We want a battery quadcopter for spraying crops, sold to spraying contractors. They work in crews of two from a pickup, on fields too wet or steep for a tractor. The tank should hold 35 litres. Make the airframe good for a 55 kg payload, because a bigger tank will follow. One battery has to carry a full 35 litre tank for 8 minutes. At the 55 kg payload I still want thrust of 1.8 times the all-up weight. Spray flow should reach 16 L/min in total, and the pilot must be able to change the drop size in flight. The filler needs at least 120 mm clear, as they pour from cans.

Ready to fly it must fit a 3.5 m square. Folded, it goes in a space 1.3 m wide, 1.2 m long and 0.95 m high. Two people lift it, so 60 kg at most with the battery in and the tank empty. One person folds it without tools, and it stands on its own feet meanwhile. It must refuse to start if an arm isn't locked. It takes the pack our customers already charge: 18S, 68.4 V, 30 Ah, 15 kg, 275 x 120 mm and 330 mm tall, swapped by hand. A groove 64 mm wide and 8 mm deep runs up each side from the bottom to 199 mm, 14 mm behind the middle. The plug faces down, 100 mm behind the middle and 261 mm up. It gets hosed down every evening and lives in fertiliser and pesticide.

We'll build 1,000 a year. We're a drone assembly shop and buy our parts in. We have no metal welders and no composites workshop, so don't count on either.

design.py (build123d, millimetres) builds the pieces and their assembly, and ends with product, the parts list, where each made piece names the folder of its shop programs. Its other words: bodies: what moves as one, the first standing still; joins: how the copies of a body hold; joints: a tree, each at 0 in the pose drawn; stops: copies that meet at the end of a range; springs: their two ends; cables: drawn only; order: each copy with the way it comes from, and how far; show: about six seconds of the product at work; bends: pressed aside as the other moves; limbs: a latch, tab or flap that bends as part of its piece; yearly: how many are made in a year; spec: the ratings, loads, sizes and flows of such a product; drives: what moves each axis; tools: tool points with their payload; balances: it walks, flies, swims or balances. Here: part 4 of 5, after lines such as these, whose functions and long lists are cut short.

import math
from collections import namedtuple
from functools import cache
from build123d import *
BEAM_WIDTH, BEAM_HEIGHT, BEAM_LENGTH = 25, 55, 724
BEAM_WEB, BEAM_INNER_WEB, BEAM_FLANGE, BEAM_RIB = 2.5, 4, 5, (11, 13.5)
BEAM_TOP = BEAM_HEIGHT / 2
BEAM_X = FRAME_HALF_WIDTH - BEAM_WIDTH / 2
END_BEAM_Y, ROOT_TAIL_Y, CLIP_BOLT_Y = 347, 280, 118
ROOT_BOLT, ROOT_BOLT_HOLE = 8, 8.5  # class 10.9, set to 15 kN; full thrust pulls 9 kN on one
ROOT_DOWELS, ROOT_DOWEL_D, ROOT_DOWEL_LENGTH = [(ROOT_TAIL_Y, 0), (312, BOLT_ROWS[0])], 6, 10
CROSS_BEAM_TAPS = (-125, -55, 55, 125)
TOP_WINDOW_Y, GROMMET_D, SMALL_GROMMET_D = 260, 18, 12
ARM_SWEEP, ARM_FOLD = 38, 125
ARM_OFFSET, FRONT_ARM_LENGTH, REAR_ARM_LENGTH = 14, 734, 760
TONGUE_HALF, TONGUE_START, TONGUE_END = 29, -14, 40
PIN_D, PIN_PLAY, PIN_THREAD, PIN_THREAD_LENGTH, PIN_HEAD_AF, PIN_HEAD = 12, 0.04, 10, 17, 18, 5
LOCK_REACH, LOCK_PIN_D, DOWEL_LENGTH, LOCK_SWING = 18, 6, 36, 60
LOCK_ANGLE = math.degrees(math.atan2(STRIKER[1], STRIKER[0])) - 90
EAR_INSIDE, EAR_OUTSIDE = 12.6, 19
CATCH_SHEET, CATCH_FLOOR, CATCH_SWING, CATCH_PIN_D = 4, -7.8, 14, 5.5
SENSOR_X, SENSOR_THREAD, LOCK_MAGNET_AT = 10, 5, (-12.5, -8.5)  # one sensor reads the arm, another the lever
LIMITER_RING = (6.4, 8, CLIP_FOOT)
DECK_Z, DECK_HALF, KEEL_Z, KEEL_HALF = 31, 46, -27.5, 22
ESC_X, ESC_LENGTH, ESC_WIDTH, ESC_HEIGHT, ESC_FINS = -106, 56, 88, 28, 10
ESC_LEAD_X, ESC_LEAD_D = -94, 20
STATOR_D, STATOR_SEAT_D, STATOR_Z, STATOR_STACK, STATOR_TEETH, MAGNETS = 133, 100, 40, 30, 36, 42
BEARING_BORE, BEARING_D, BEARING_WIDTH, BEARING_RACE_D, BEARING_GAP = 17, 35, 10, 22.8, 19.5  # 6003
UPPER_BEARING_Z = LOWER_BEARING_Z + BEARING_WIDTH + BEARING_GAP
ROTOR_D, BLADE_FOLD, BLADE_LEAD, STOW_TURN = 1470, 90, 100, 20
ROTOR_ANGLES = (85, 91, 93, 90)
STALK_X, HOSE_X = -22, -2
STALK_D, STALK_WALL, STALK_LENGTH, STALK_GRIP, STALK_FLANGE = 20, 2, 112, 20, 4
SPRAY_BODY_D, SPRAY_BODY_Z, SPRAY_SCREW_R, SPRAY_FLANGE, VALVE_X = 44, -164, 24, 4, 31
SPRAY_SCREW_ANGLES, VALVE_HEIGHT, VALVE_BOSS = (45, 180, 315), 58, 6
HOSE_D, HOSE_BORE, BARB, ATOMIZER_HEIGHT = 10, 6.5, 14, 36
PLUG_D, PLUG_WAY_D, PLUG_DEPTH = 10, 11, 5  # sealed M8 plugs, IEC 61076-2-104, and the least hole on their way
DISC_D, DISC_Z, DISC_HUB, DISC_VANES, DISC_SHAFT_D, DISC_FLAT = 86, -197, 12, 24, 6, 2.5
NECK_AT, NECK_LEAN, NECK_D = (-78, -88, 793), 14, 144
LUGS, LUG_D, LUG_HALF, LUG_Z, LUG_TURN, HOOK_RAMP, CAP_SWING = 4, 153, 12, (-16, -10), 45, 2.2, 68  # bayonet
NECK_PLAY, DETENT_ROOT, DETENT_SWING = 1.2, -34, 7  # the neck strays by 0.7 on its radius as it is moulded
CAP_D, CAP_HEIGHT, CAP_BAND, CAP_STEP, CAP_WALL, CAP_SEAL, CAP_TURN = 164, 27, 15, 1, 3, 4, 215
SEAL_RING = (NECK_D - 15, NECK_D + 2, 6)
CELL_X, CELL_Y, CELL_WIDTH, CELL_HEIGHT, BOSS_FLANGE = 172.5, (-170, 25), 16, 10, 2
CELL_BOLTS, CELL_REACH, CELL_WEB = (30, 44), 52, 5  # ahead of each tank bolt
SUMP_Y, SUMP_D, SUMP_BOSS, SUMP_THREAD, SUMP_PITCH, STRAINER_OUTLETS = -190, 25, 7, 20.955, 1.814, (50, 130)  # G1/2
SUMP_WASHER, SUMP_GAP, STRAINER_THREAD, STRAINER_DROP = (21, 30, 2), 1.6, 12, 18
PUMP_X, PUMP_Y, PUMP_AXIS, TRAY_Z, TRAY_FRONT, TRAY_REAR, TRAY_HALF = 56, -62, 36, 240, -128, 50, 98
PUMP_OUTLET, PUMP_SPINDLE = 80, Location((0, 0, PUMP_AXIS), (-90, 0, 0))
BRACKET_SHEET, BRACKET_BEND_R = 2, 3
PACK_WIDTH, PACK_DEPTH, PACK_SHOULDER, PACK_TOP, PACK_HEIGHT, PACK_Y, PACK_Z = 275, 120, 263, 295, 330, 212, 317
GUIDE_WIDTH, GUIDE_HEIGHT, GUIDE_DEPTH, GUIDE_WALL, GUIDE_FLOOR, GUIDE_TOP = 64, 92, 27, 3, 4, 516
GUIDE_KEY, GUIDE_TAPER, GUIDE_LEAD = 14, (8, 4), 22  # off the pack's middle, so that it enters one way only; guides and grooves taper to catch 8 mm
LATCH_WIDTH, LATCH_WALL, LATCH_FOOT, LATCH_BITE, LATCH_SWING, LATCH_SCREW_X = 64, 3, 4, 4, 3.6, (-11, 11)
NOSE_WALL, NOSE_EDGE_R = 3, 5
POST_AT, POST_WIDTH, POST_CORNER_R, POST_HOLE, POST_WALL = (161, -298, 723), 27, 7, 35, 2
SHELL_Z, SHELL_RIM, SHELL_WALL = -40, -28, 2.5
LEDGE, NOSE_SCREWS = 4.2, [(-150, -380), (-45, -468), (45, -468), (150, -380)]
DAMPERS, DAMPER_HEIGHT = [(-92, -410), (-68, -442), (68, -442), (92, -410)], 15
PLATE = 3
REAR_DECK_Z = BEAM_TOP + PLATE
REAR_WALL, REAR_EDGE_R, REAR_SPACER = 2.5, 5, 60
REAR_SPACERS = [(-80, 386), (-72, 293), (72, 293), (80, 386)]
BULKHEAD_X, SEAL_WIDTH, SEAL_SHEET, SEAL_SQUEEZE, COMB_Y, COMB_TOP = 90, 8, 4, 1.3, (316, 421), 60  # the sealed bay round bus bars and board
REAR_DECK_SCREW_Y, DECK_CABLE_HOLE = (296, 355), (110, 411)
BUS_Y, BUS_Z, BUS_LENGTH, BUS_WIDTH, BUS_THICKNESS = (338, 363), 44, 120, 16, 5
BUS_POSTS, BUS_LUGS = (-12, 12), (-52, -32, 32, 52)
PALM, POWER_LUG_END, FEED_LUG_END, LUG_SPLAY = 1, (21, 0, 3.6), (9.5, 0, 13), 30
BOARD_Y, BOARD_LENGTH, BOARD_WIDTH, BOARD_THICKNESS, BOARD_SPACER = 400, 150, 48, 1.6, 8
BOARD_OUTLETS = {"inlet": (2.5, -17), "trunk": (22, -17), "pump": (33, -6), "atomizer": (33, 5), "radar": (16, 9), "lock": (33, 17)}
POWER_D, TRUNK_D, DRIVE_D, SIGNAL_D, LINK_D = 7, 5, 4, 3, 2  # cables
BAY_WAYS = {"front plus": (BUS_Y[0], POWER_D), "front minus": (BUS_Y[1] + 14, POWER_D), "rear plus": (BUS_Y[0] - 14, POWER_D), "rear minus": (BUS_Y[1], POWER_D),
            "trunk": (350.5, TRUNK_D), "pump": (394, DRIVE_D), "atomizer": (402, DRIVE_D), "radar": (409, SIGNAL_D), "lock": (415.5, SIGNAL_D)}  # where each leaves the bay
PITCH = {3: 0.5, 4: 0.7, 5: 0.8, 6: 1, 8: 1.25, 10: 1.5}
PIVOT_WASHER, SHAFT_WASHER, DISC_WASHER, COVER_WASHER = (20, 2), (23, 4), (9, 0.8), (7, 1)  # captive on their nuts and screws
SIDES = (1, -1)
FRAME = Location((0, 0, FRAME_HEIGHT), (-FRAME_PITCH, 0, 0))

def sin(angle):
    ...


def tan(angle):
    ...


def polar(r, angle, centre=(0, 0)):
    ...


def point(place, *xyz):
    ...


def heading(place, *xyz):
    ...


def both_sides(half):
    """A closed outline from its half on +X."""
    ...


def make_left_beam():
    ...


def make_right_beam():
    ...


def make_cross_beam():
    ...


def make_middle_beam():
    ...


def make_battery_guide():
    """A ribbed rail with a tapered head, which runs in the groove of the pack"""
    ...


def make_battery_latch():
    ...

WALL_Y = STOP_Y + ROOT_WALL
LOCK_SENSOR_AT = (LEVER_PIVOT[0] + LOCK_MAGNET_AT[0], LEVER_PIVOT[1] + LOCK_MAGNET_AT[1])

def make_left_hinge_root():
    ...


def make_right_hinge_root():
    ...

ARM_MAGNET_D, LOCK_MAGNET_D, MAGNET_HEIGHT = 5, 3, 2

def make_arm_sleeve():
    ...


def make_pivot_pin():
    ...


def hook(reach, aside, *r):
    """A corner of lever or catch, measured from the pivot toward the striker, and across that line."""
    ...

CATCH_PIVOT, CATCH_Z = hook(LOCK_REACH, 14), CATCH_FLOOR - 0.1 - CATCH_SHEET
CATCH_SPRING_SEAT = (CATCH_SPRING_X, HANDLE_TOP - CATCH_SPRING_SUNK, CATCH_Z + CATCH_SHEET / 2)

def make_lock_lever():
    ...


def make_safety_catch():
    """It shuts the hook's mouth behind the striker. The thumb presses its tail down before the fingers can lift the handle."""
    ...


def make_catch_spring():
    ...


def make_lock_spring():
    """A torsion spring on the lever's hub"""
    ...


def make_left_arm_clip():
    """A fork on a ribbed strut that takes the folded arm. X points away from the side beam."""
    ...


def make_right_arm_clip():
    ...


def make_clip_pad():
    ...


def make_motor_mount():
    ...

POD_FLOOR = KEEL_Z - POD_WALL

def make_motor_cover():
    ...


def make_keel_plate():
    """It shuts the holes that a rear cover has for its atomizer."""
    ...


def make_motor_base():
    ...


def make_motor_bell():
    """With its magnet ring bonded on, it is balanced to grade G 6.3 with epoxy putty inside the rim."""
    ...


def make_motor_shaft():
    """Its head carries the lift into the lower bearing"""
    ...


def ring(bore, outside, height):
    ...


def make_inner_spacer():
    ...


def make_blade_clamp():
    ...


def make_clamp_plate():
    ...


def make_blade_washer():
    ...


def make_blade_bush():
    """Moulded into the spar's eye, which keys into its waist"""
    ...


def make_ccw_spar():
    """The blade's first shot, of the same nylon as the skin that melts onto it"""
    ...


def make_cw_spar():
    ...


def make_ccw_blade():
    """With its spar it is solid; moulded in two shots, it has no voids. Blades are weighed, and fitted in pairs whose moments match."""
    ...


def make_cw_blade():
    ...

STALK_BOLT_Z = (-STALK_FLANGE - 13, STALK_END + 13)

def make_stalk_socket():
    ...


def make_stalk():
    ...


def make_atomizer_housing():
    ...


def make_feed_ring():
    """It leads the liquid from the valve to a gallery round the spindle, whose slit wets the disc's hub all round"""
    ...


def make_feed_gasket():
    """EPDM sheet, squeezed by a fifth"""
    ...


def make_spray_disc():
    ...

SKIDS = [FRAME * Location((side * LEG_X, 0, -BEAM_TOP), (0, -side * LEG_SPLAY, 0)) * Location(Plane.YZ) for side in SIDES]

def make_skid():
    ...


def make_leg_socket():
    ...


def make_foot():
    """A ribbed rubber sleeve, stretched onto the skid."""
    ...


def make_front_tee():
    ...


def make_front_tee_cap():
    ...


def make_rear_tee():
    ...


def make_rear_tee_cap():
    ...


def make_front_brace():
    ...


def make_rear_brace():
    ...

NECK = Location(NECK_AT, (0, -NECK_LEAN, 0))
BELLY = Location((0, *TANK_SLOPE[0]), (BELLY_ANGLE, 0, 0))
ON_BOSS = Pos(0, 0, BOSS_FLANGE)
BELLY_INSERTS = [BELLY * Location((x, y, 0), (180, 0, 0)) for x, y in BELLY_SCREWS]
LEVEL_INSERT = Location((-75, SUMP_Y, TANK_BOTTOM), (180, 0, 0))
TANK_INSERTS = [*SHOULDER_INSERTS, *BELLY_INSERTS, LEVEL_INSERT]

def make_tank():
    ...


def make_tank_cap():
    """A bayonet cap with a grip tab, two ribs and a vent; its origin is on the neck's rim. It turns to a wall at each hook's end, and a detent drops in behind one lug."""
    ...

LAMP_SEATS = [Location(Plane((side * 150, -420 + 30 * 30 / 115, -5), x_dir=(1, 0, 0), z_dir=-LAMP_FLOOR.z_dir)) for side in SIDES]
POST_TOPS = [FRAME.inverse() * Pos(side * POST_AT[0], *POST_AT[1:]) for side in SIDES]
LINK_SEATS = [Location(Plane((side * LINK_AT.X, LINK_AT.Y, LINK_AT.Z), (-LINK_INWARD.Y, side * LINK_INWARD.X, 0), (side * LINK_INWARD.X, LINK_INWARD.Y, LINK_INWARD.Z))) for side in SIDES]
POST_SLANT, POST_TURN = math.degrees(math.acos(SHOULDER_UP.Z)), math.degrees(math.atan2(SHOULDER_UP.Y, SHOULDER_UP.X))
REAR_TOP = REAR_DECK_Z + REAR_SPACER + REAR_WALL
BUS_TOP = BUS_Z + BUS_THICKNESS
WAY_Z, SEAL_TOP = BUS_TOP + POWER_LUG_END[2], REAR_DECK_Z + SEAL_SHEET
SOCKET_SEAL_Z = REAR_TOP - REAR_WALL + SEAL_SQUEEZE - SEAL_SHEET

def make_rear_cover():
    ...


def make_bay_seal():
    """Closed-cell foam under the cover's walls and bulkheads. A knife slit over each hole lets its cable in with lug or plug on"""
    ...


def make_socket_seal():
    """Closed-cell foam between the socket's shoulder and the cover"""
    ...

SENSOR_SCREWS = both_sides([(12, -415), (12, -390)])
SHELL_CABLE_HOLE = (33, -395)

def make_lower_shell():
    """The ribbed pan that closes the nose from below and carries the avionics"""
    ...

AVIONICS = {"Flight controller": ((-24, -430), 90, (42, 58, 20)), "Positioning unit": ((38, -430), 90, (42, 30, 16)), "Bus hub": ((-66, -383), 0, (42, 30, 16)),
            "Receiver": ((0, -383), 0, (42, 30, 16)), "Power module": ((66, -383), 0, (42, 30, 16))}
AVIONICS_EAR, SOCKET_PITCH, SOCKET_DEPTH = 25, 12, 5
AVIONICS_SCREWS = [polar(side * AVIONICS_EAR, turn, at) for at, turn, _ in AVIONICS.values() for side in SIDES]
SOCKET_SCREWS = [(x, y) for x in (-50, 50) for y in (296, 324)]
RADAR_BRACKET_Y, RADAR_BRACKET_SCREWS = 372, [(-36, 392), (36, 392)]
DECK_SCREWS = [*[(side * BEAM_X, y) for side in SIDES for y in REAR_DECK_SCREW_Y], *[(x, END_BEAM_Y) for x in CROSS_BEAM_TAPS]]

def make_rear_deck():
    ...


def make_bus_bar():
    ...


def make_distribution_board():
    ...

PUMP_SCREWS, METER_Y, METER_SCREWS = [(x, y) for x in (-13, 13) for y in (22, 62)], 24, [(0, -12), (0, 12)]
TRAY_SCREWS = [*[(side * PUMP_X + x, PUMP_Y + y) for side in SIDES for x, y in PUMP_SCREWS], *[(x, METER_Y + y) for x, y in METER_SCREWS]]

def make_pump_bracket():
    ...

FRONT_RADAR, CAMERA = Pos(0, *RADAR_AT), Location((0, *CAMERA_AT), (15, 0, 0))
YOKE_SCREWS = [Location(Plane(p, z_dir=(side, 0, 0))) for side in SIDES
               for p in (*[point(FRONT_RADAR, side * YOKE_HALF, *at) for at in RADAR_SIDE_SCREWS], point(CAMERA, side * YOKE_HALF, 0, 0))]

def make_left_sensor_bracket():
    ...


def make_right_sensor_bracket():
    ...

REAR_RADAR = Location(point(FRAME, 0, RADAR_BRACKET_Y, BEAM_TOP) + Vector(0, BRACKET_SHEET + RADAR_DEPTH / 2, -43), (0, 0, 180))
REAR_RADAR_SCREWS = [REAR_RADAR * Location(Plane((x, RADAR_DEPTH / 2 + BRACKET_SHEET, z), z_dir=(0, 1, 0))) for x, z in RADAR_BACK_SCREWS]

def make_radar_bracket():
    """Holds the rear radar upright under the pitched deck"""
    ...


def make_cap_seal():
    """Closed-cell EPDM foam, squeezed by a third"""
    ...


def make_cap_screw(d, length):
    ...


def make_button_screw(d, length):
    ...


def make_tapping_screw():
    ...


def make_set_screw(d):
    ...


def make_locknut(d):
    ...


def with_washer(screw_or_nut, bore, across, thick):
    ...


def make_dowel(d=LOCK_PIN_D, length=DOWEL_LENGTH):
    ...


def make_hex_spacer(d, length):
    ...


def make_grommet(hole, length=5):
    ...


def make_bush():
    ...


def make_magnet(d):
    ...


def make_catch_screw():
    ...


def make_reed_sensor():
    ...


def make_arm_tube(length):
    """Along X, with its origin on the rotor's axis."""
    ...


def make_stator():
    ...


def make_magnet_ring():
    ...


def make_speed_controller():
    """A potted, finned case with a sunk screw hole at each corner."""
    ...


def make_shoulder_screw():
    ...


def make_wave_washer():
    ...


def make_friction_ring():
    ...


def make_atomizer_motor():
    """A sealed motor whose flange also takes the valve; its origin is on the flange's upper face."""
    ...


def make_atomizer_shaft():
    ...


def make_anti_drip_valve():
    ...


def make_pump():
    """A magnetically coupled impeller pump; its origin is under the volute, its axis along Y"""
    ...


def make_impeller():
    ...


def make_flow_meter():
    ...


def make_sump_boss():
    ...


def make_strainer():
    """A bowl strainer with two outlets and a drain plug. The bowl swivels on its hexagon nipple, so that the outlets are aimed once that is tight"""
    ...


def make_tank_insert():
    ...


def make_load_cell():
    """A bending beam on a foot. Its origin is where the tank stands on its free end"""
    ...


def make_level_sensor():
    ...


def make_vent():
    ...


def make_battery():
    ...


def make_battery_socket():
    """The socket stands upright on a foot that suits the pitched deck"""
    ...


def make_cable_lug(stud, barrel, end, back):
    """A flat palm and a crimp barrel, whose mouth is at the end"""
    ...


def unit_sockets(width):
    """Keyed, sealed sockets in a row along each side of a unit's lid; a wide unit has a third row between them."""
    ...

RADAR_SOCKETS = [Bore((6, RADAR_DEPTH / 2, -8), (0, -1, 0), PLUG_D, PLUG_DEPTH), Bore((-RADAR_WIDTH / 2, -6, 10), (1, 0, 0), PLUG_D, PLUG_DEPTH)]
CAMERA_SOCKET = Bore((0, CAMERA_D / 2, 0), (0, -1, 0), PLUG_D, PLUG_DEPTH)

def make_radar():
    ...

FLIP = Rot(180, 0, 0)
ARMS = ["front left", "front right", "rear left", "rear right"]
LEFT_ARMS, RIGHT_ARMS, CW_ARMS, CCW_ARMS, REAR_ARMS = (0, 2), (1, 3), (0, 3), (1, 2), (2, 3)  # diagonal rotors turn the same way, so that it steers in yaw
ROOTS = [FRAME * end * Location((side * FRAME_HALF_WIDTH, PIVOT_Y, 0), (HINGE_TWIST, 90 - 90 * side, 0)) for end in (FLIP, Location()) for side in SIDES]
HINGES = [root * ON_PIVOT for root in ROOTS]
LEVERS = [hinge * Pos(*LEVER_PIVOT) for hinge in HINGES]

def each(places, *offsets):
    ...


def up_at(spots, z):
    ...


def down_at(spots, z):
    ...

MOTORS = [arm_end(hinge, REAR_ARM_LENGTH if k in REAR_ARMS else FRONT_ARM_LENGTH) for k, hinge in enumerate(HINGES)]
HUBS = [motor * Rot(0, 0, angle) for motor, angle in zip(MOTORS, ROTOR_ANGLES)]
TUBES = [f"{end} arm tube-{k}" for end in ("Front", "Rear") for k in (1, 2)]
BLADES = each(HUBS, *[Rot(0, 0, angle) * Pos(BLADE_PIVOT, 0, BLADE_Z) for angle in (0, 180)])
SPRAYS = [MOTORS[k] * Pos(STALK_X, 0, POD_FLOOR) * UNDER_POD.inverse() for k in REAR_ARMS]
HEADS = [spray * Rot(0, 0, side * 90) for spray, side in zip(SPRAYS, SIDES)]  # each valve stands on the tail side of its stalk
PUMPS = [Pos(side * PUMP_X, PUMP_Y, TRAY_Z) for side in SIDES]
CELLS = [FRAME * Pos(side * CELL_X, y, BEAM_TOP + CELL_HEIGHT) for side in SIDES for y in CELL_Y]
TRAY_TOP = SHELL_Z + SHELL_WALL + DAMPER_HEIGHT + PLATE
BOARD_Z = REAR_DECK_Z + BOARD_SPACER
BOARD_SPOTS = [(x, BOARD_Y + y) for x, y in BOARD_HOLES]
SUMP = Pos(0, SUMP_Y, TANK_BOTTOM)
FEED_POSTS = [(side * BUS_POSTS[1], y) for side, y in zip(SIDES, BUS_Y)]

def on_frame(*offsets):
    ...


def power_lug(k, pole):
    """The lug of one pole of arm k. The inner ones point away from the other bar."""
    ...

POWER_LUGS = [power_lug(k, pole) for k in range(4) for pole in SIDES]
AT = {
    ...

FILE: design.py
    "Disc screw": each(SPRAYS, *down_at([(0, 0)], DISC_Z - DISC_WASHER[1])),
    "Tank": [Location()],
    "Tank insert": TANK_INSERTS,
    "Load cell": CELLS,
    "Tank bolt": each(CELLS, *down_at([(0, 0)], -CELL_WEB)),
    "Cell bolt": each(CELLS, *down_at([(0, -ahead) for ahead in CELL_BOLTS], -CELL_HEIGHT - BEAM_HEIGHT)),
    "Tank cap": [NECK * Rot(0, 0, CAP_TURN)],
    "Cap seal": [NECK * Pos(0, 0, CAP_SEAL - SEAL_RING[2])],
    "Cap vent": [NECK * Pos(0, 0, CAP_SEAL + CAP_WALL)],
    "Sump boss": [SUMP],
    "Sump washer": [SUMP * Pos(0, 0, -SUMP_BOSS - SUMP_WASHER[2])],
    "Strainer": [SUMP * Pos(0, 0, -SUMP_BOSS - SUMP_GAP)],
    "Level sensor": [LEVEL_INSERT * ON_BOSS],
    "Pump bracket": [Location()],
    "Pump bracket screw": each(BELLY_INSERTS, ON_BOSS * Pos(0, 0, BRACKET_SHEET)),
    "Pump": PUMPS,
    "Impeller": each(PUMPS, PUMP_SPINDLE),
    "Flow meter": [Pos(0, METER_Y, TRAY_Z)],
    "Pump screw": down_at(TRAY_SCREWS, TRAY_Z - BRACKET_SHEET),
    "Rear deck": on_frame(Pos(0, 0, BEAM_TOP)),
    "Rear deck screw": on_frame(*up_at(DECK_SCREWS, REAR_DECK_Z)),
    "Battery socket": [FRAME],
    "Battery socket screw": on_frame(*up_at(SOCKET_SCREWS, REAR_DECK_Z + 5)),
    "Battery socket nut": on_frame(*down_at(SOCKET_SCREWS, BEAM_TOP)),
    "Beam grommet": on_frame(*up_at(both_sides([(BEAM_X, TOP_WINDOW_Y)]), BEAM_TOP)),
    "Deck grommet": on_frame(*up_at(both_sides([DECK_CABLE_HOLE]), REAR_DECK_Z)),
    "Bus bar": on_frame(*[Pos(0, y, BUS_Z) for y in BUS_Y]),
    "Feed lug": on_frame(*[Location((*at, BUS_TOP), (0, 0, 90 - 90 * side)) for side, at in zip(SIDES, FEED_POSTS)]),
    "Bus bar screw": on_frame(*[Pos(x, y, BUS_TOP + PALM * ((x, y) in FEED_POSTS)) for x in BUS_POSTS for y in BUS_Y]),
    "Power lug": POWER_LUGS,
    "Terminal screw": each(POWER_LUGS, Pos(0, 0, PALM)),
    "Board spacer": on_frame(*up_at(BOARD_SPOTS, REAR_DECK_Z)),
    "Distribution board": on_frame(Pos(0, BOARD_Y, BOARD_Z)),
    "Board screw": on_frame(*up_at(BOARD_SPOTS, BOARD_Z + BOARD_THICKNESS)),
    "Cover spacer": on_frame(*up_at(REAR_SPACERS, REAR_DECK_Z)),
    "Rear cover": [FRAME],
    "Bay seal": [FRAME],
    "Socket seal": on_frame(Pos(0, 0, SOCKET_SEAL_Z)),
    "Rear cover screw": on_frame(*up_at(REAR_SPACERS, REAR_TOP + COVER_WASHER[1])),
    "Radar bracket": [FRAME],
    "Radar bracket screw": on_frame(*down_at(RADAR_BRACKET_SCREWS, BEAM_TOP - BRACKET_SHEET)),
    "Radar": [FRONT_RADAR, REAR_RADAR],
    "Rear radar screw": REAR_RADAR_SCREWS,
    "Battery": [Pos(0, PACK_Y, PACK_Z)],
    "Lower shell": [FRAME],
    "Lower shell screw": on_frame(*down_at([(x, -END_BEAM_Y) for x in CROSS_BEAM_TAPS], SHELL_Z)),
    "Left sensor bracket": [FRAME],
    "Right sensor bracket": [FRAME],
    "Yoke screw": on_frame(*up_at(SENSOR_SCREWS, SHELL_Z + SHELL_WALL)),
    "Yoke nut": on_frame(*down_at(SENSOR_SCREWS, SHELL_Z - BRACKET_SHEET)),
    "Camera": [CAMERA],
    "Sensor screw": YOKE_SCREWS,
    "Damper": on_frame(*up_at(DAMPERS, SHELL_Z + SHELL_WALL)),
    "Damper screw": on_frame(*down_at(DAMPERS, SHELL_Z), *up_at(DAMPERS, TRAY_TOP)),
    "Avionics tray": on_frame(Pos(0, 0, TRAY_TOP - PLATE)),
    "Tray grommet": on_frame(*down_at([SHELL_CABLE_HOLE], TRAY_TOP - PLATE)),
    **{name: on_frame(Location((*at, TRAY_TOP), (0, 0, turn))) for name, (at, turn, _) in AVIONICS.items()},
    "Avionics screw": on_frame(*up_at(AVIONICS_SCREWS, TRAY_TOP + 3)),
    "Nose cover": [FRAME],
    "Nose insert": on_frame(*down_at(NOSE_SCREWS, -BEAM_TOP)),
    "Nose screw": on_frame(*down_at(NOSE_SCREWS, SHELL_Z)),
    "Antenna post": on_frame(POST_TOPS[0] * Rot(0, 0, POST_TURN), POST_TOPS[1] * Rot(0, 0, 180 - POST_TURN)),
    "Antenna": on_frame(*each(POST_TOPS, Pos(0, 0, -POST_WALL))),
    "Link antenna": on_frame(*LINK_SEATS),
    "Lamp": on_frame(*LAMP_SEATS),
    "Lamp nut": on_frame(*each(LAMP_SEATS, FLIP * Pos(0, 0, NOSE_WALL))),
}


def names(piece):
    return [f"{piece}-{k + 1}" for k in range(len(AT[piece]))]


def share(piece, k, among=4):
    """The copies of a piece that belong to the k-th of several like groups."""
    count = len(AT[piece]) // among
    return names(piece)[k * count:(k + 1) * count]


def place_of(copy):
    piece, _, number = copy.rpartition("-")
    return AT[piece][int(number) - 1]


def sided(piece, k):
    """The left or right kind of a piece, for arm k."""
    return f"{'Left' if k in LEFT_ARMS else 'Right'} {piece}-{k // 2 + 1}"


def blades_of(k, piece="blade"):
    return share(f"{'CW' if k in CW_ARMS else 'CCW'} {piece}", k // 2, 2)


# ---------------------------------------------------------------- Order of assembly


def put(copies, travel=40, way=(0, 0, 1)):
    """Steps that bring each copy in along one of its own axes."""
    ways = {}
    for copy in names(copies) if isinstance(copies, str) else copies:
        ways.setdefault(tuple(round(v, 5) + 0 for v in heading(place_of(copy), *way)), []).append(copy)
    return [{"put": group, "from": direction, "travel": travel} for direction, group in ways.items()]


def aside(name, steps, way, travel, **more):
    """A group that is built on the bench and then put in as one."""
    return [{"group": name, "steps": steps}, {"put": ["@" + name], "from": way, "travel": travel, **more}]


def frame_steps():
    steps = put("Cross beam") + put("Middle beam") + put("Left beam", way=(1, 0, 0)) + put("Right beam", way=(-1, 0, 0))
    for k in range(4):
        clip = put([sided("arm clip", k)]) + put(share("Clip limiter", k), 8)
        root = put([sided("hinge root", k)]) + put(share("Root dowel", k), 12, (0, 0, -1))
        steps += aside(f"{ARMS[k]} root", root, heading(ROOTS[k], 1, 0, 0), 40) + aside(f"{ARMS[k]} clip", clip, heading(ROOTS[k], 1, 0, 0), 40)
    steps += put("Clip pad", way=(1, 0, 0)) + put("Frame bolt", 62) + put("Middle bolt", 46) + put("Beam bolt", 52) + put("Beam nut", 15)
    steps += put("Clip bolt", 42) + put("Clip nut", 15) + put("Arm sensor", 8) + put("Lock sensor", 8) + put("Stop screw", 10)
    steps += put("Battery guide") + put("Guide screw") + put("Battery latch", way=(0, 1, 0)) + put("Latch screw", 22) + put("Leg socket", way=(-0.6, 0, -0.8)) + put("Leg socket screw", 20)
    for k, skid in enumerate(names("Skid")):
        steps += aside(f"skid {k + 1}", put([skid]) + [{"put": share("Foot", k, 2), "along": skid}], heading(SKIDS[k], 0, -1, 0), 50)
    steps += put("Leg bolt", 42) + put("Leg nut", 12)
    for end in ("Front", "Rear"):
        steps += put([f"{end} tee-1"]) + put([f"{end} tee cap-2"], way=(0, 0, -1)) + put(f"{end} brace", way=(0, 0, -1))
        steps += put([f"{end} tee-2"]) + put([f"{end} tee cap-1"], way=(0, 0, -1))
    return steps + put("Tee screw", 20) + put("Brace bolt") + put("Tee nut", 12)


def power_steps():
    steps = []
    for piece in ("Rear deck", "Rear deck screw", "Battery socket", "Battery socket screw", "Battery socket nut", "Beam grommet", "Deck grommet", "Bay seal", "Socket seal",
                  "Bus bar", "Feed lug", "Bus bar screw", "Board spacer", "Cover spacer", "Distribution board", "Board screw", "Power lug", "Terminal screw"):
        steps += put(piece, 20 if piece.endswith("screw") else 70)
    radar = put("Radar bracket") + put(["Radar-2"], way=(0, -1, 0)) + put("Rear radar screw", 10)
    return steps + aside("rear radar", radar, heading(FRAME, 0, 0, -1), 70) + put("Radar bracket screw", 10)


def arm_steps(k):
    def fit(piece, travel=40, way=(0, 0, 1)):
        return put(share(piece, k), travel, way)
    def bearing(b):
        return put([share(f"Bearing {race} ring", k)[b] for race in ("outer", "inner")], 45, (0, 0, SIDES[b]))
    arm, down, up = ARMS[k], (0, 0, -1), heading(MOTORS[k], 0, 0, 1)
    base = fit("Motor base") + bearing(1) + fit("Motor shaft", 60, down) + fit("Inner spacer", 55) + fit("Wave washer") + bearing(0) + fit("Stator")
    steps = fit("Arm sleeve") + fit("Hinge bush", 15) + fit("Striker pin") + fit("Arm magnet", 5) + put([TUBES[k]], 75, (1, 0, 0)) + fit("Sleeve screw", 10)
    steps += fit("Motor mount", 110, (1, 0, 0)) + fit("Anti-twist screw", 10) + fit("Pinch screw", 20)
    steps += aside(f"{arm} motor base", base, up, 20) + fit("Motor screw", 55)
    steps += aside(f"{arm} bell", fit("Motor bell") + fit("Magnet ring", 10, down), up, 50) + fit("Shaft screw", 20)
    steps += fit("Speed controller") + fit("Controller screw", 45) + put([f"Stalk grommet-{k - 1}"] if k in REAR_ARMS else [], 10)
    steps += fit("Motor cover", 75, down) + fit("Motor cover screw", 10)
    steps += atomizer_steps(k - 2) if k in REAR_ARMS else put(share("Keel plate", k, 2), 10, down) + put(share("Keel screw", k, 2), 12)
    steps = aside(f"{arm} arm", steps, heading(HINGES[k], *polar(1, -75), 0), 90) + fit("Pivot pin", 90) + fit("Pivot nut", 20)
    steps += aside(f"{arm} lock", fit("Lock lever") + fit("Lock magnet", 5, down) + fit("Lock spring", 12), heading(HINGES[k], *polar(1, LOCK_ANGLE + 90), 0), 50)
    round_striker = {"put": share("Safety catch", k), "path": [heading(HINGES[k], *hook(*move), 0) for move in ((-4, 0), (0, 40))]}
    return steps + fit("Lever pin") + fit("Catch spring", 15) + [round_striker] + fit("Catch screw", 15)


def atomizer_steps(k):
    def fit(piece, travel=25, way=(0, 0, 1)):
        return put(share(piece, k, 2), travel, way)
    down = (0, 0, -1)
    steps = fit("Stalk socket", way=down) + fit("Stalk socket screw", 14) + fit("Stalk", way=down) + fit("Atomizer housing", way=down) + fit("Stalk bolt", 36) + fit("Stalk nut", 10)
    steps += put([f"Atomizer motor-{k + 1}", f"Atomizer shaft-{k + 1}"], 50, down) + fit("Feed gasket", way=down) + fit("Feed ring", way=down) + fit("Atomizer screw")
    return steps + fit("Anti-drip valve", 20) + fit("Spray disc", way=down) + fit("Disc screw", 10)


def tank_steps():
    pumps = put("Pump bracket") + put(["Pump-1", "Impeller-1"], 80, (1, 0, 0)) + put(["Pump-2", "Impeller-2"], 80, (-1, 0, 0)) + put("Flow meter", 70, (0, 1, 0)) + put("Pump screw", 12)
    tank = put("Tank") + put("Tank insert", 16) + put("Sump boss", 10, (0, 0, -1)) + put("Sump washer", 10, (0, 0, -1))
    tank += put("Strainer", 15, (0, 0, -1)) + put("Level sensor", 10)
    tank += aside("pump unit", pumps, heading(BELLY, 0, 0, -1), 30) + put("Pump bracket screw", 12) + put("Load cell", 20, (0, 0, -1)) + put("Tank bolt", 20)
    twist = {"at": NECK_AT, "axis": heading(NECK, 0, 0, 1), "angle": 180 / LUGS}
    cap = put("Tank cap") + put("Cap seal", 30, (0, 0, -1)) + put("Cap vent", 20)
    return aside("tank", tank, (0, 0, 1), 420) + put("Cell bolt", 70) + aside("cap", cap, twist["axis"], 30, turn=twist)


def nose_steps():
    shell = put("Lower shell") + put(["Left sensor bracket-1", "Right sensor bracket-1"], 20, (0, 0, -1)) + put("Yoke screw", 20) + put("Yoke nut", 12)
    shell += put(["Radar-1"], 70, (0, -1, 0)) + put("Camera", 60, (0, 1, 0)) + put("Sensor screw", 10)
    shell += put("Damper", 20) + aside("tray", put("Avionics tray") + put("Tray grommet", 10), heading(FRAME, 0, 0, 1), 20) + put("Damper screw", 10)
    shell += put([f"{name}-1" for name in AVIONICS], 25) + put("Avionics screw", 25)
    cover = put("Nose cover") + put("Nose insert", 8) + put("Antenna post", 75, (0, 0, -1)) + put("Antenna", 70, (0, 0, -1))
    cover += put("Link antenna", 15) + put("Lamp", 15) + put("Lamp nut", 10)
    slide_on = {"put": ["@nose"], "path": [heading(FRAME, 0, *move) for move in ((-22, 12), (-8, 6.5), (-270, 0))]}
    return aside("avionics", shell, heading(FRAME, 0, 0, -1), 60) + put("Lower shell screw", 22) + [{"group": "nose", "steps": cover}, slide_on] + put("Nose screw", 70)


def rotor_steps(k):
    washers = share("Blade washer", k)
    steps = put(share("Blade clamp", k), 20) + put(share("Friction ring", k), 20) + put(washers[::2], 20)
    for blade, spar, bush in zip(blades_of(k), blades_of(k, "spar"), share("Blade bush", k)):
        steps += aside(f"bushed {blade}", put([bush]) + put([spar]) + put([blade]), heading(HUBS[k], 0, 0, 1), 20)
    steps += put(washers[1::2], 10)
    return steps + put(share("Clamp plate", k), 10) + put(share("Hub screw", k), 47) + put(share("Blade screw", k), 35)


# ---------------------------------------------------------------- What moves

ARM_PIECES = ["Arm sleeve", "Hinge bush", "Striker pin", "Arm magnet", "Sleeve screw", "Motor mount", "Pinch screw", "Anti-twist screw", "Motor base", "Motor screw",
              "Bearing outer ring", "Wave washer", "Stator", "Speed controller", "Controller screw", "Motor cover", "Motor cover screw"]
STALK_PIECES = ["Stalk grommet", "Stalk socket", "Stalk socket screw", "Stalk", "Stalk bolt", "Stalk nut", "Atomizer housing", "Atomizer motor", "Feed gasket", "Feed ring",
                "Atomizer screw", "Anti-drip valve"]
ROTOR_PIECES = ["Motor shaft", "Bearing inner ring", "Inner spacer", "Motor bell", "Magnet ring", "Shaft screw", "Blade clamp", "Clamp plate", "Hub screw",
                "Friction ring", "Blade washer", "Blade screw"]
DISC_PIECES = ["Atomizer shaft", "Spray disc", "Disc screw"]
HANDS = ("left", "right")


def moving_bodies():
    bodies = {"frame": ["Left beam-1"], "cap": ["Tank cap-1", "Cap seal-1", "Cap vent-1"], "battery": ["Battery-1"]}
    for k, arm in enumerate(ARMS):
        under_cover = STALK_PIECES if k in REAR_ARMS else ["Keel plate", "Keel screw"]
        bodies[f"{arm} arm"] = [TUBES[k]] + [c for piece in ARM_PIECES for c in share(piece, k)] + [c for piece in under_cover for c in share(piece, k % 2, 2)]
        bodies[f"{arm} lever"] = share("Lock lever", k) + share("Lock magnet", k) + share("Catch screw", k) + share("Catch spring", k)
        bodies[f"{arm} safety catch"] = share("Safety catch", k)
        bodies[f"{arm} hub"] = [c for piece in ROTOR_PIECES for c in share(piece, k)]
        bodies |= {f"{arm} blade {b + 1}": [blade, blades_of(k, "spar")[b], share("Blade bush", k)[b]] for b, blade in enumerate(blades_of(k))}
    for k, hand in enumerate(HANDS):
        bodies[f"{hand} disc"] = [c for piece in DISC_PIECES for c in share(piece, k, 2)]
        bodies[f"{hand} impeller"] = share("Impeller", k, 2)
    return bodies


def hinge(name, on, moves, place, sense=1, **more):
    return {"name": name, "type": "hinge", "on": on, "moves": moves, "at": place.position, "axis": heading(place, 0, 0, sense), **more}


def stowed(k):
    """Blades laid back beside the arm, and the rotor turned so that they clear the body."""
    return {f"{ARMS[k]} blade fold 1": BLADE_FOLD, f"{ARMS[k]} blade fold 2": -BLADE_FOLD, f"{ARMS[k]} rotor": (90 - ROTOR_ANGLES[k]) * (1 if k in CCW_ARMS else -1) - STOW_TURN}


def all_joints():
    joints = [hinge("cap", "frame", "cap", NECK, range=[0, CAP_SWING], after={"cap detent": DETENT_SWING}, holds_by=["Cap seal-1", "Tank-1"]),
              {"name": "battery", "type": "slide", "on": "frame", "moves": "battery", "at": (0, PACK_Y + GUIDE_KEY, GUIDE_TOP), "axis": (0, 0, 1), "range": [0, PACK_HEIGHT],
               "comes_out": True, "after": {"battery latch": LATCH_SWING}, "holds_by": "hand"}]
    for k, arm in enumerate(ARMS):
        joints += [hinge(f"{arm} lock", "frame", f"{arm} lever", LEVERS[k], range=[0, LOCK_SWING], after={f"{arm} catch": CATCH_SWING}, holds_by=[f"Safety catch-{k + 1}", f"Striker pin-{k + 1}"]),
                   hinge(f"{arm} catch", f"{arm} lever", f"{arm} safety catch", LEVERS[k] * Pos(*CATCH_PIVOT, CATCH_SPRING_SEAT[2]), -1, range=[0, CATCH_SWING]),
                   hinge(f"{arm} fold", "frame", f"{arm} arm", HINGES[k], -1, range=[0, ARM_FOLD], after={f"{arm} catch": CATCH_SWING, f"{arm} lock": LOCK_SWING, **stowed(k)},
                         holds_by=[f"Lock lever-{k + 1}", f"Striker pin-{k + 1}"]),
                   hinge(f"{arm} rotor", f"{arm} arm", f"{arm} hub", MOTORS[k] * Pos(0, 0, UPPER_BEARING_Z), 1 if k in CCW_ARMS else -1)]
        joints += [hinge(f"{arm} blade fold {b + 1}", f"{arm} hub", f"{arm} blade {b + 1}", BLADES[2 * k + b], range=[-BLADE_FOLD, BLADE_LEAD] if k in CCW_ARMS else [-BLADE_LEAD, BLADE_FOLD],
                         holds_by=[share("Blade washer", k)[2 * b + 1], blade]) for b, blade in enumerate(blades_of(k))]
    for k, hand in enumerate(HANDS):
        joints += [hinge(f"{hand} atomizer", f"rear {hand} arm", f"{hand} disc", AT["Atomizer shaft"][k], -1), hinge(f"{hand} pump", "frame", f"{hand} impeller", AT["Impeller"][k])]
    return joints


def all_drives():
    drives = [{"joint": f"{arm} rotor", "by": [f"Stator-{k + 1}", f"Magnet ring-{k + 1}"], "rated": 18, "peak": 33.5, "speed": 16200} for k, arm in enumerate(ARMS)]
    for k, hand in enumerate(HANDS):
        drives += [{"joint": f"{hand} pump", "by": [f"Pump-{k + 1}", f"Impeller-{k + 1}"], "rated": 0.15, "peak": 0.3, "speed": 48000},
                   {"joint": f"{hand} atomizer", "by": [f"Atomizer motor-{k + 1}", f"Atomizer shaft-{k + 1}"], "rated": 0.2, "peak": 0.3, "speed": 90000}]
    return drives


def show():
    def every(joint, value, among=ARMS):
        return {f"{name} {joint}": value for name in among}
    turns = 1440
    folded_blades = {joint: value + turns * joint.endswith("rotor") for k in range(4) for joint, value in stowed(k).items()}
    return [{"move": every("rotor", turns) | every("atomizer", 2 * turns, HANDS) | every("pump", 2 * turns, HANDS), "seconds": 3, "steady": True},
            {"move": folded_blades | every("catch", CATCH_SWING), "seconds": 1},
            {"move": every("lock", LOCK_SWING), "seconds": 0.4},
            {"move": every("fold", ARM_FOLD, ARMS[2:]), "seconds": 1.2},
            {"move": every("fold", ARM_FOLD, ARMS[:2]), "seconds": 1.2},
            {"move": every("lock", 0) | every("catch", 0), "seconds": 0.3}]


# ---------------------------------------------------------------- Cables and hoses

BEND_RATIO, TOP_WINDOW_DROP, LOOM_X, LOOM_Z, DECK_RUN_Z = 3.3, 60, (165, 177.3), -8.4, 34
# Lanes through a hinge: place on the hinge's axes, and the angle at which the lead starts its service coil in the arm tube.
LANES = {"outer": (27.5, -2.5, 0), "upper": (20.5, 4.3, 72), "top": (15.1, 5.6, 144), "inner": (14.5, 1.7, 216), "lower": (19, -2.7, 288)}
COIL_START, COIL_R, COIL_PITCH, COIL_TURNS = 120, 15.8, 120, 3  # it holds 85 mm of slack, of which the fold draws up to 65


def cable(d, *runs, finish="black rubber"):
    """Each run is a body, a place and corners on that place's axes; every corner is rounded to the least bend."""
    corners = [(body, point(place, *at)) for body, place, *spots in runs for at in spots]
    ways = [(b[1] - a[1]).normalized() for a, b in zip(corners, corners[1:])]
    through = [[*corners[0], ways[0]]]
    for (body, at), before, after in zip(corners[1:], ways, ways[1:]):
        setback = max(BEND_RATIO * d * tan(before.get_angle(after) / 2), 1)
        through += [[body, at - before * setback, before], [body, at + after * setback, after]]
    return {"d": d, "finish": finish, "through": [*through, [*corners[-1], ways[-1]]]}


def in_frame(*corners):
    return ("frame", FRAME, *corners)


def over_floor(*corners):
    return ("frame", Location(), *corners)


def from_board(outlet, side, z=84):
    x, y = BOARD_OUTLETS[outlet]
    return [(side * x, BOARD_Y + y, height) for height in (BOARD_Z + BOARD_THICKNESS, z)]


def from_bay(outlet, side, x):
    """From a socket on the board out through the bay's seal, as far as x."""
    return [*from_board(outlet, side), *[(side * reach, BAY_WAYS[outlet][0], WAY_Z) for reach in (BULKHEAD_X - 17, x)]]


def along_deck(outlet, side, x):
    """On from the bay, under the power leads to the deck's window."""
    return [*from_bay(outlet, side, x), (side * x, BAY_WAYS[outlet][0] - 20, DECK_RUN_Z), (side * x, 314, DECK_RUN_Z)]


def from_unit(name, socket, z=22):
    """Up out of a socket of a unit on the avionics tray."""
    at, turn, (_, width, height) = AVIONICS[name]
    x, y, _ = point(Location(at, turn), *unit_sockets(width)[socket], 0)
    return [(x, y, TRAY_TOP + height - SOCKET_DEPTH), (x, y, z)]


def from_socket(place, socket, reach):
    return ("frame", place, *[Vector(socket.at) + Vector(socket.along) * depth for depth in (socket.depth, -reach)])


def to_unit(*socket):
    return from_unit(*socket)[::-1]


def arm_cables(k):
    side, arm, rear, hinge = SIDES[k % 2], f"{ARMS[k]} arm", k in REAR_ARMS, HINGES[k]
    end = 1 if rear else -1
    up = side * end

    def through_hinge(lane, start):
        y, z, phase = LANES[lane]
        coil = [(COIL_START + COIL_PITCH * angle / 360, *polar(COIL_R, side * (phase + angle), (ARM_OFFSET, 0))) for angle in range(0, 360 * COIL_TURNS + 1, 60)]
        return [("frame", hinge, (start, y, side * z), (-28, y, side * z)), (arm, hinge, (TONGUE_START + 2, y, side * z), (TONGUE_END, y, side * z), *coil)]

    def down_to_hinge(lane, start, height):
        runs = through_hinge(lane, start)
        return [in_frame((*tuple(point(FRAME.inverse() * hinge, *runs[0][2]))[:2], height)), *runs]

    def to_controller(x, y, z):
        return (arm, MOTORS[k], (ESC_LEAD_X + x, side * y, z), (ESC_LEAD_X + x, side * y, DECK_Z + PLUG_DEPTH))

    cables = []
    for pole, name, finish in zip(SIDES, ("plus", "minus"), ("red rubber", "black rubber")):
        y, lane, lug = BAY_WAYS[f"{'rear' if rear else 'front'} {name}"][0], "lower" if pole == end else "upper", FRAME.inverse() * power_lug(k, pole) * Pos(*POWER_LUG_END)
        way = [lug.position, point(lug, max(abs(y - lug.position.Y) / sin(LUG_SPLAY), 2), 0, 0)]
        if rear:
            way += [(side * (116 - 9 * pole), y, WAY_Z)]
            runs = down_to_hinge(lane, -102 - 6 * pole, 63 - 9 * pole)
        else:
            x = side * (BEAM_X - 3.6 * pole)
            way += [(side * 102, y, WAY_Z), (side * 122, y, 42), (side * (158 - 4 * pole), 338 - 12 * pole, 42), (x, TOP_WINDOW_Y, TOP_WINDOW_DROP), (x, TOP_WINDOW_Y, -4.2),
                    (x, 130, 3 - 4 * pole), *[(side * LOOM_X[0], station, 3 - 4 * pole) for station in (60, -230)]]
            runs = through_hinge(lane, -47)
        cables.append(cable(POWER_D, in_frame(*way), *runs, to_controller(4 * pole, 3, -7 - 4 * pole), finish=finish))
    for y in (-10, 0, 10):
        cables.append(cable(POWER_D, (arm, MOTORS[k], *[(x, y, DECK_Z + POWER_D / 2) for x in (ESC_X + ESC_LENGTH / 2, 3 - STATOR_D / 2)])))
    x, y = LOCK_SENSOR_AT
    cables.append(cable(LINK_D, ("frame", hinge, (x - 3.5, y, -EAR_OUTSIDE - 2), (2, y - 4, -EAR_OUTSIDE - 2), (SENSOR_X - 1, WALL_Y + 2.5, -3))))
    lock = ("frame", hinge, (SENSOR_X - 3.5, WALL_Y + 2, 0), (-11, WALL_Y + 2, 0))
    if not rear:
        return [*cables, cable(SIGNAL_D, lock, in_frame((side * 160, -366, 10), (side * 120, -364, 40), *to_unit("Flight controller", 1 + 3 * k, 40))),
                cable(SIGNAL_D, in_frame(*from_unit("Flight controller", 2 + 3 * k, 44)), *down_to_hinge("outer", -87, 44), to_controller(0, -5, -6))]
    forward = [*from_unit("Flight controller", 10 - k, 62), (side * 106, -326, 62), (side * 118, -326, LOOM_Z), *[(side * LOOM_X[1], y, LOOM_Z) for y in (-312, 290)]]
    spray, head, barb_end = SPRAYS[k - 2], HEADS[k - 2], SPRAY_BODY_Z + VALVE_HEIGHT + BARB
    return [*cables, cable(SIGNAL_D, in_frame(*forward), *through_hinge("inner", -48), to_controller(0, -5, -6)),
            cable(SIGNAL_D, lock, in_frame((side * 160, 368, 10), (side * DECK_CABLE_HOLE[0], BAY_WAYS["lock"][0], 10), *from_bay("lock", side, DECK_CABLE_HOLE[0])[::-1])),
            cable(DRIVE_D, in_frame(*along_deck("atomizer", side, 119)), *down_to_hinge("top", -84, DECK_RUN_Z - 4), (arm, MOTORS[k], (ESC_LEAD_X, -up * 13, 4), (STALK_X + 1, 0, -6)),
                  (arm, spray, (1, 0, -STALK_FLANGE), (4.2, 0, STALK_BOLT_Z[0])), (arm, head, (4.2, 0, STALK_BOLT_Z[1]), (0, 0, SPRAY_BODY_Z + ATOMIZER_HEIGHT - PLUG_DEPTH))),
            cable(HOSE_D, over_floor((side * PUMP_X, METER_Y + 18 + BARB, TRAY_Z + PUMP_OUTLET), (side * PUMP_X, 85, TRAY_Z + PUMP_OUTLET), (side * 72, 140, PACK_Z - 9),
                                     (side * 104, 288, PACK_Z - 12)), *through_hinge("outer", -106),
                  (arm, MOTORS[k], (ESC_LEAD_X, up * 14, 2), (HOSE_X, 0, 9), (HOSE_X, 0, POD_FLOOR - 22)), (arm, head, (VALVE_X, 0, barb_end + 18), (VALVE_X, 0, barb_end)))]

def tank_cables():
    cables, outlet, inlet, sump = [], TRAY_Z + PUMP_OUTLET, TRAY_Z + PUMP_AXIS, AT["Strainer"][0].position.Z - STRAINER_DROP
    def up_to_board(outlet, side, x):
        return [over_floor((side * (x - 60), 140, PACK_Z - 9), (side * (x - 26), 284, PACK_Z - 9)), in_frame((side * x, 314, 0), *along_deck(outlet, side, x)[::-1])]
    for side, angle in zip(SIDES, STRAINER_OUTLETS):
        x, z, (front, rear) = side * PUMP_X, BEAM_TOP + 4, [y - CELL_REACH for y in CELL_Y]
        cables += [cable(HOSE_D, over_floor(*[(*polar(r, angle, (0, SUMP_Y)), sump) for r in (22 + BARB, 46)], (x, TRAY_FRONT - 2, inlet), (x, PUMP_Y - 15 - BARB, inlet))),
                   cable(HOSE_D, over_floor((x, PUMP_Y + 8 + BARB, outlet), (x, METER_Y - 18 - BARB, outlet))),
                   cable(DRIVE_D, over_floor((x, PUMP_Y + 85, inlet), (x, 60, inlet)), *up_to_board("pump", side, 108)),
                   cable(SIGNAL_D, in_frame(*[(side * (CELL_X - inward), y, z) for inward, y in ((0, rear), (0, rear - 10), (14, rear - 40), (14, front + 24), (CELL_WIDTH / 2, front + 15))])),
                   cable(SIGNAL_D, in_frame((side * CELL_X, front, z), (side * 160, -290, z), (side * 110, -345, 36), *to_unit("Bus hub", 4 + side, 36)))]
    level = LEVEL_INSERT.position + Vector(0, 15, -7)
    return [*cables, cable(SIGNAL_D, over_floor((-6, METER_Y + 18, inlet - 12), (-6, 70, inlet - 12), (-56, 110, inlet)), *up_to_board("radar", -1, 113.5)),
            cable(SIGNAL_D, over_floor(level, level + Vector(0, 12, 0), *[(x, y, inlet + 16) for x, y in ((-50, TRAY_FRONT - 6), (-42, TRAY_FRONT + 12), (-6, -98), (-6, METER_Y - 18))]))]


def avionics_cables():
    x, y = SHELL_CABLE_HOLE
    links = [("Bus hub", 1, "Power module", 3, 27), ("Power module", 0, "Flight controller", 0, 18), ("Bus hub", 2, "Flight controller", 6, 18),
             ("Receiver", 3, "Bus hub", 0, 14), ("Positioning unit", 3, "Receiver", 0, 14)]
    cables = [cable(SIGNAL_D, in_frame(*from_unit(a, m, z), *to_unit(b, n, z))) for a, m, b, n, z in links]
    for k, side in enumerate(SIDES):
        cables += [cable(SIGNAL_D, ("frame", AT["Lamp"][k], (0, 0, -11), (0, 0, -26)), in_frame((side * 120, -402, 31), *to_unit("Power module", 2 - k, 31))),
                   cable(SIGNAL_D, ("frame", AT["Antenna"][k], (0, 0, -42), (0, 0, -84)), in_frame(*to_unit("Positioning unit", 2 + 3 * k, 40 - 5 * k))),
                   cable(LINK_D, ("frame", AT["Link antenna"][k], (0, 0, 4), (0, 0, 16)), in_frame(*to_unit("Receiver", 2 - k, 54))),
                   cable(DRIVE_D, ("frame", AT["Feed lug"][k] * Pos(*FEED_LUG_END), (0, 0, 0), (0, 0, 16)), in_frame(*from_board("inlet", side, 78)[::-1]),
                         finish=("red rubber", "black rubber")[k])]
    drop = [(BEAM_X, TOP_WINDOW_Y + 5, z) for z in (TOP_WINDOW_DROP - 10, LOOM_Z)]
    return [*cables,
            cable(TRUNK_D, in_frame(*from_bay("trunk", 1, 102), (122, BAY_WAYS["trunk"][0], 42), (158, 338, 42), *drop, *[(LOOM_X[0], y, LOOM_Z) for y in (150, -240)], (BEAM_X, -305, LOOM_Z),
                                    (112, -318, LOOM_Z), (100, -318, 54), *to_unit("Power module", 5, 54))),
            cable(SIGNAL_D, from_socket(FRONT_RADAR, RADAR_SOCKETS[0], 28), in_frame((x + 2, -364, -80), (x + 2, y, -56), (x + 2, y, 24), *to_unit("Power module", 4, 24))),
            cable(SIGNAL_D, from_socket(CAMERA, CAMERA_SOCKET, 14), in_frame((x - 2, -364, -84), (x - 2, y, -56), (x - 2, y, 20), *to_unit("Receiver", 5, 20))),
            cable(SIGNAL_D, from_socket(REAR_RADAR, RADAR_SOCKETS[1], 12), in_frame((DECK_CABLE_HOLE[0], BAY_WAYS["radar"][0], 0), *from_bay("radar", 1, DECK_CABLE_HOLE[0])[::-1]))]


def harness():
    return [*[lead for k in range(4) for lead in arm_cables(k)], *tank_cables(), *avionics_cables()]

# ---------------------------------------------------------------- Parts list

EXTRUDED = ("aluminium 6061-T6", "#202022 paint")
DIE_CAST = ("aluminium A380", "black paint")
GRAVITY_CAST = ("aluminium A356", "black paint")
HIGH_STRENGTH = ("aluminium 7075-T6", "#202022 paint")
SHEET = ("aluminium 5052-H32", "#202022 paint")
NYLON = ("PA6-GF30", "black plastic")
BLUE = ("ASA", "#8cc4f0 plastic")
STAINLESS = ("stainless steel 303", "stainless steel")
TEMPERED = ("stainless steel 420", "stainless steel")  # bar bought quenched and tempered, QT800
HIGH_TENSILE = ("alloy steel 42CrMo4", "zinc steel")  # class 10.9 or better, zinc flake coated
REED_SENSOR = "sealed reed sensor M5, to 24 V"
MOTOR_KIT = "frameless outer-rotor brushless motor 133 x 30, 45 rpm/V, 68 V 4800 W, windings cast in resin"
PUMP_UNIT = "brushless motor with impeller pump head and driver, 12 L/min, 68 V 130 W"
ATOMIZER_UNIT = "sealed brushless atomizer motor with driver, 0.2 N m, up to 15000 rpm, 68 V 130 W"


def made(folder, material, finish, **more):
    return {"folder": folder, "material": material, "finish": finish, **more}


def bought(name, material, finish, **more):
    return {"bought": name, "material": material, "finish": finish, **more}


def fastener(name):
    return {"bought": name, "finish": "stainless steel"}


def thread(male, d, start, end, pitch=None):
    return {"male": male, "d": d, "pitch": pitch or PITCH[d], "from": start, "to": end}


def on_axis(male, d, z0, z1, pitch=None):
    return thread(male, d, (0, 0, z0), (0, 0, z1), pitch)


def tapped_holes(bores):
    return [thread(False, b.d, b.at, Vector(b.at) + Vector(b.along) * b.depth) for b in bores]


if __name__ == "__main__":
    def copies(piece, shape):
        return [place * shape for place in AT[piece]]

    assembly = Compound(children=[
        *copies("Left beam", make_left_beam()),  # Left beam
        *copies("Right beam", make_right_beam()),  # Right beam
        *copies("Cross beam", make_cross_beam()),  # Cross beam
        *copies("Middle beam", make_middle_beam()),  # Middle beam
        *copies("Left hinge root", make_left_hinge_root()),  # Left hinge root
        *copies("Right hinge root", make_right_hinge_root()),  # Right hinge root
        *copies("Root dowel", make_dowel(ROOT_DOWEL_D, ROOT_DOWEL_LENGTH)),  # Root dowel
        *copies("Left arm clip", make_left_arm_clip()),  # Left arm clip
        *copies("Right arm clip", make_right_arm_clip()),  # Right arm clip
        *copies("Clip pad", make_clip_pad()),  # Clip pad
        *copies("Clip limiter", ring(*LIMITER_RING)),  # Clip limiter
        *copies("Frame bolt", make_cap_screw(ROOT_BOLT, 60)),  # Frame bolt
        *copies("Middle bolt", make_button_screw(6, 45)),  # Middle bolt
        *copies("Beam bolt", make_cap_screw(ROOT_BOLT, 50)),  # Beam bolt
        *copies("Clip bolt", make_button_screw(6, 40)),  # Clip bolt
        *copies("Clip nut", make_locknut(6)),  # Clip nut
        *copies("Beam nut", make_locknut(ROOT_BOLT)),  # Beam nut
        *copies("Battery guide", make_battery_guide()),  # Battery guide
        *copies("Guide screw", make_button_screw(4, 8)),  # Guide screw
        *copies("Battery latch", make_battery_latch()),  # Battery latch
        *copies("Latch screw", make_button_screw(5, 20)),  # Latch screw
        *copies("Leg socket", make_leg_socket()),  # Leg socket
        *copies("Leg socket screw", make_cap_screw(5, 12)),  # Leg socket screw
        *copies("Skid", make_skid()),  # Skid
        *copies("Foot", make_foot()),  # Foot
        *copies("Leg bolt", make_cap_screw(5, 40)),  # Leg bolt
        *copies("Leg nut", make_locknut(5)),  # Leg nut
        *copies("Front tee", make_front_tee()),  # Front tee
        *copies("Front tee cap", make_front_tee_cap()),  # Front tee cap
        *copies("Rear tee", make_rear_tee()),  # Rear tee
        *copies("Rear tee cap", make_rear_tee_cap()),  # Rear tee cap
        *copies("Front brace", make_front_brace()),  # Front brace
        *copies("Rear brace", make_rear_brace()),  # Rear brace
        *copies("Tee screw", make_button_screw(4, 16)),  # Tee screw
        *copies("Brace bolt", make_button_screw(4, 35)),  # Brace bolt
        *copies("Tee nut", make_locknut(4)),  # Tee nut
        *copies("Arm sleeve", make_arm_sleeve()),  # Arm sleeve
        *copies("Hinge bush", make_bush()),  # Hinge bush
        *copies("Striker pin", make_dowel()),  # Striker pin
        *copies("Arm magnet", make_magnet(ARM_MAGNET_D)),  # Arm magnet
        *copies("Sleeve screw", make_button_screw(4, 6)),  # Sleeve screw
        *copies("Pivot pin", make_pivot_pin()),  # Pivot pin
        *copies("Pivot nut", with_washer(make_locknut(PIN_THREAD), PIN_THREAD + 0.5, *PIVOT_WASHER)),  # Pivot nut
        *copies("Lock lever", make_lock_lever()),  # Lock lever
        *copies("Lock spring", make_lock_spring()),  # Lock spring
        *copies("Lock magnet", make_magnet(LOCK_MAGNET_D)),  # Lock magnet
        *copies("Safety catch", make_safety_catch()),  # Safety catch
        *copies("Catch spring", make_catch_spring()),  # Catch spring
        *copies("Catch screw", make_catch_screw()),  # Catch screw
        *copies("Lever pin", make_dowel()),  # Lever pin
        *copies("Stop screw", make_set_screw(6)),  # Stop screw
        *copies("Arm sensor", make_reed_sensor()),  # Arm sensor
        *copies("Lock sensor", make_reed_sensor()),  # Lock sensor
        *copies("Front arm tube", make_arm_tube(FRONT_ARM_LENGTH)),  # Front arm tube
        *copies("Rear arm tube", make_arm_tube(REAR_ARM_LENGTH)),  # Rear arm tube
        *copies("Motor mount", make_motor_mount()),  # Motor mount
        *copies("Pinch screw", make_cap_screw(5, 16)),  # Pinch screw
        *copies("Anti-twist screw", make_set_screw(5)),  # Anti-twist screw
        *copies("Motor base", make_motor_base()),  # Motor base
        *copies("Motor screw", make_cap_screw(5, 10)),  # Motor screw
        *copies("Bearing outer ring", ring(BEARING_RACE_D + 0.1, BEARING_D, BEARING_WIDTH)),  # Bearing outer ring
        *copies("Bearing inner ring", ring(BEARING_BORE, BEARING_RACE_D, BEARING_WIDTH)),  # Bearing inner ring
        *copies("Wave washer", make_wave_washer()),  # Wave washer
        *copies("Inner spacer", make_inner_spacer()),  # Inner spacer
        *copies("Motor shaft", make_motor_shaft()),  # Motor shaft
        *copies("Stator", make_stator()),  # Stator
        *copies("Magnet ring", make_magnet_ring()),  # Magnet ring
        *copies("Motor bell", make_motor_bell()),  # Motor bell
        *copies("Shaft screw", with_washer(make_cap_screw(8, 16), 0, *SHAFT_WASHER)),  # Shaft screw
        *copies("Speed controller", make_speed_controller()),  # Speed controller
        *copies("Controller screw", make_cap_screw(4, 10)),  # Controller screw
        *copies("Motor cover", make_motor_cover()),  # Motor cover
        *copies("Motor cover screw", make_button_screw(4, 8)),  # Motor cover screw
        *copies("Keel plate", make_keel_plate()),  # Keel plate
        *copies("Keel screw", make_button_screw(4, 10)),  # Keel screw
        *copies("Blade clamp", make_blade_clamp()),  # Blade clamp
        *copies("Clamp plate", make_clamp_plate()),  # Clamp plate
        *copies("Hub screw", make_cap_screw(5, 45)),  # Hub screw
        *copies("CW blade", make_cw_blade()),  # CW blade
        *copies("CCW blade", make_ccw_blade()),  # CCW blade
        *copies("CW spar", make_cw_spar()),  # CW spar
        *copies("CCW spar", make_ccw_spar()),  # CCW spar
        *copies("Blade bush", make_blade_bush()),  # Blade bush
        *copies("Friction ring", make_friction_ring()),  # Friction ring
        *copies("Blade washer", make_blade_washer()),  # Blade washer
        *copies("Blade screw", make_shoulder_screw()),  # Blade screw
        *copies("Stalk grommet", make_grommet(SMALL_GROMMET_D)),  # Stalk grommet
        *copies("Stalk socket", make_stalk_socket()),  # Stalk socket
        *copies("Stalk socket screw", make_button_screw(4, 12)),  # Stalk socket screw
        *copies("Stalk", make_stalk()),  # Stalk
        *copies("Stalk bolt", make_cap_screw(3, 30)),  # Stalk bolt
        *copies("Stalk nut", make_locknut(3)),  # Stalk nut
        *copies("Atomizer housing", make_atomizer_housing()),  # Atomizer housing
        *copies("Atomizer motor", make_atomizer_motor()),  # Atomizer motor
        *copies("Atomizer shaft", make_atomizer_shaft()),  # Atomizer shaft
        *copies("Feed gasket", make_feed_gasket()),  # Feed gasket
        *copies("Feed ring", make_feed_ring()),  # Feed ring
        *copies("Atomizer screw", make_tapping_screw()),  # Atomizer screw
        *copies("Anti-drip valve", make_anti_drip_valve()),  # Anti-drip valve
        *copies("Spray disc", make_spray_disc()),  # Spray disc
        *copies("Disc screw", with_washer(make_button_screw(3, 8), 0, *DISC_WASHER)),  # Disc screw
        *copies("Tank", make_tank()),  # Tank
        *copies("Tank insert", make_tank_insert()),  # Tank insert
        *copies("Load cell", make_load_cell()),  # Load cell
        *copies("Tank bolt", make_button_screw(6, 16)),  # Tank bolt
        *copies("Cell bolt", make_cap_screw(5, 65)),  # Cell bolt
        *copies("Tank cap", make_tank_cap()),  # Tank cap
        *copies("Cap seal", make_cap_seal()),  # Cap seal
        *copies("Cap vent", make_vent()),  # Cap vent
        *copies("Sump boss", make_sump_boss()),  # Sump boss
        *copies("Sump washer", ring(*SUMP_WASHER)),  # Sump washer
        *copies("Strainer", make_strainer()),  # Strainer
        *copies("Level sensor", make_level_sensor()),  # Level sensor
        *copies("Pump bracket", make_pump_bracket()),  # Pump bracket
        *copies("Pump bracket screw", make_button_screw(6, 10)),  # Pump bracket screw
        *copies("Pump", make_pump()),  # Pump
        *copies("Impeller", make_impeller()),  # Impeller
        *copies("Flow meter", make_flow_meter()),  # Flow meter
        *copies("Pump screw", make_button_screw(4, 10)),  # Pump screw
        *copies("Rear deck", make_rear_deck()),  # Rear deck
        *copies("Rear deck screw", make_button_screw(4, 10)),  # Rear deck screw
        *copies("Battery socket", make_battery_socket()),  # Battery socket
        *copies("Battery socket screw", make_button_screw(4, 16)),  # Battery socket screw
        *copies("Battery socket nut", make_locknut(4)),  # Battery socket nut
        *copies("Beam grommet", make_grommet(GROMMET_D, BEAM_TOP - BEAM_RIB[0] + 1)),  # Beam grommet
        *copies("Deck grommet", make_grommet(GROMMET_D)),  # Deck grommet
        *copies("Bus bar", make_bus_bar()),  # Bus bar
        *copies("Feed lug", make_cable_lug(6, 4.4, FEED_LUG_END, (0, 0, -1))),  # Feed lug
        *copies("Bus bar screw", make_button_screw(6, 12)),  # Bus bar screw
        *copies("Power lug", make_cable_lug(5, 7, POWER_LUG_END, (-1, 0, 0))),  # Power lug
        *copies("Terminal screw", make_cap_screw(5, 6)),  # Terminal screw
        *copies("Board spacer", make_hex_spacer(3, BOARD_SPACER)),  # Board spacer
        *copies("Distribution board", make_distribution_board()),  # Distribution board
        *copies("Board screw", make_button_screw(3, 6)),  # Board screw
        *copies("Cover spacer", make_hex_spacer(3, REAR_SPACER)),  # Cover spacer
        *copies("Rear cover", make_rear_cover()),  # Rear cover
        *copies("Bay seal", make_bay_seal()),  # Bay seal
        *copies("Socket seal", make_socket_seal()),  # Socket seal
        *copies("Rear cover screw", with_washer(make_button_screw(3, 8), 0, *COVER_WASHER)),  # Rear cover screw
        *copies("Radar bracket", make_radar_bracket()),  # Radar bracket
        *copies("Radar bracket screw", make_button_screw(3, 6)),  # Radar bracket screw
        *copies("Radar", make_radar()),  # Radar
        *copies("Rear radar screw", make_button_screw(4, 8)),  # Rear radar screw
        *copies("Battery", make_battery()),  # Battery
        *copies("Lower shell", make_lower_shell()),  # Lower shell
        *copies("Lower shell screw", make_button_screw(4, 20)),  # Lower shell screw
        *copies("Left sensor bracket", make_left_sensor_bracket()),  # Left sensor bracket
        *copies("Right sensor bracket", make_right_sensor_bracket()),  # Right sensor bracket
        *copies("Yoke screw", make_button_screw(4, 12)),  # Yoke screw
        *copies("Yoke nut", make_locknut(4)),  # Yoke nut
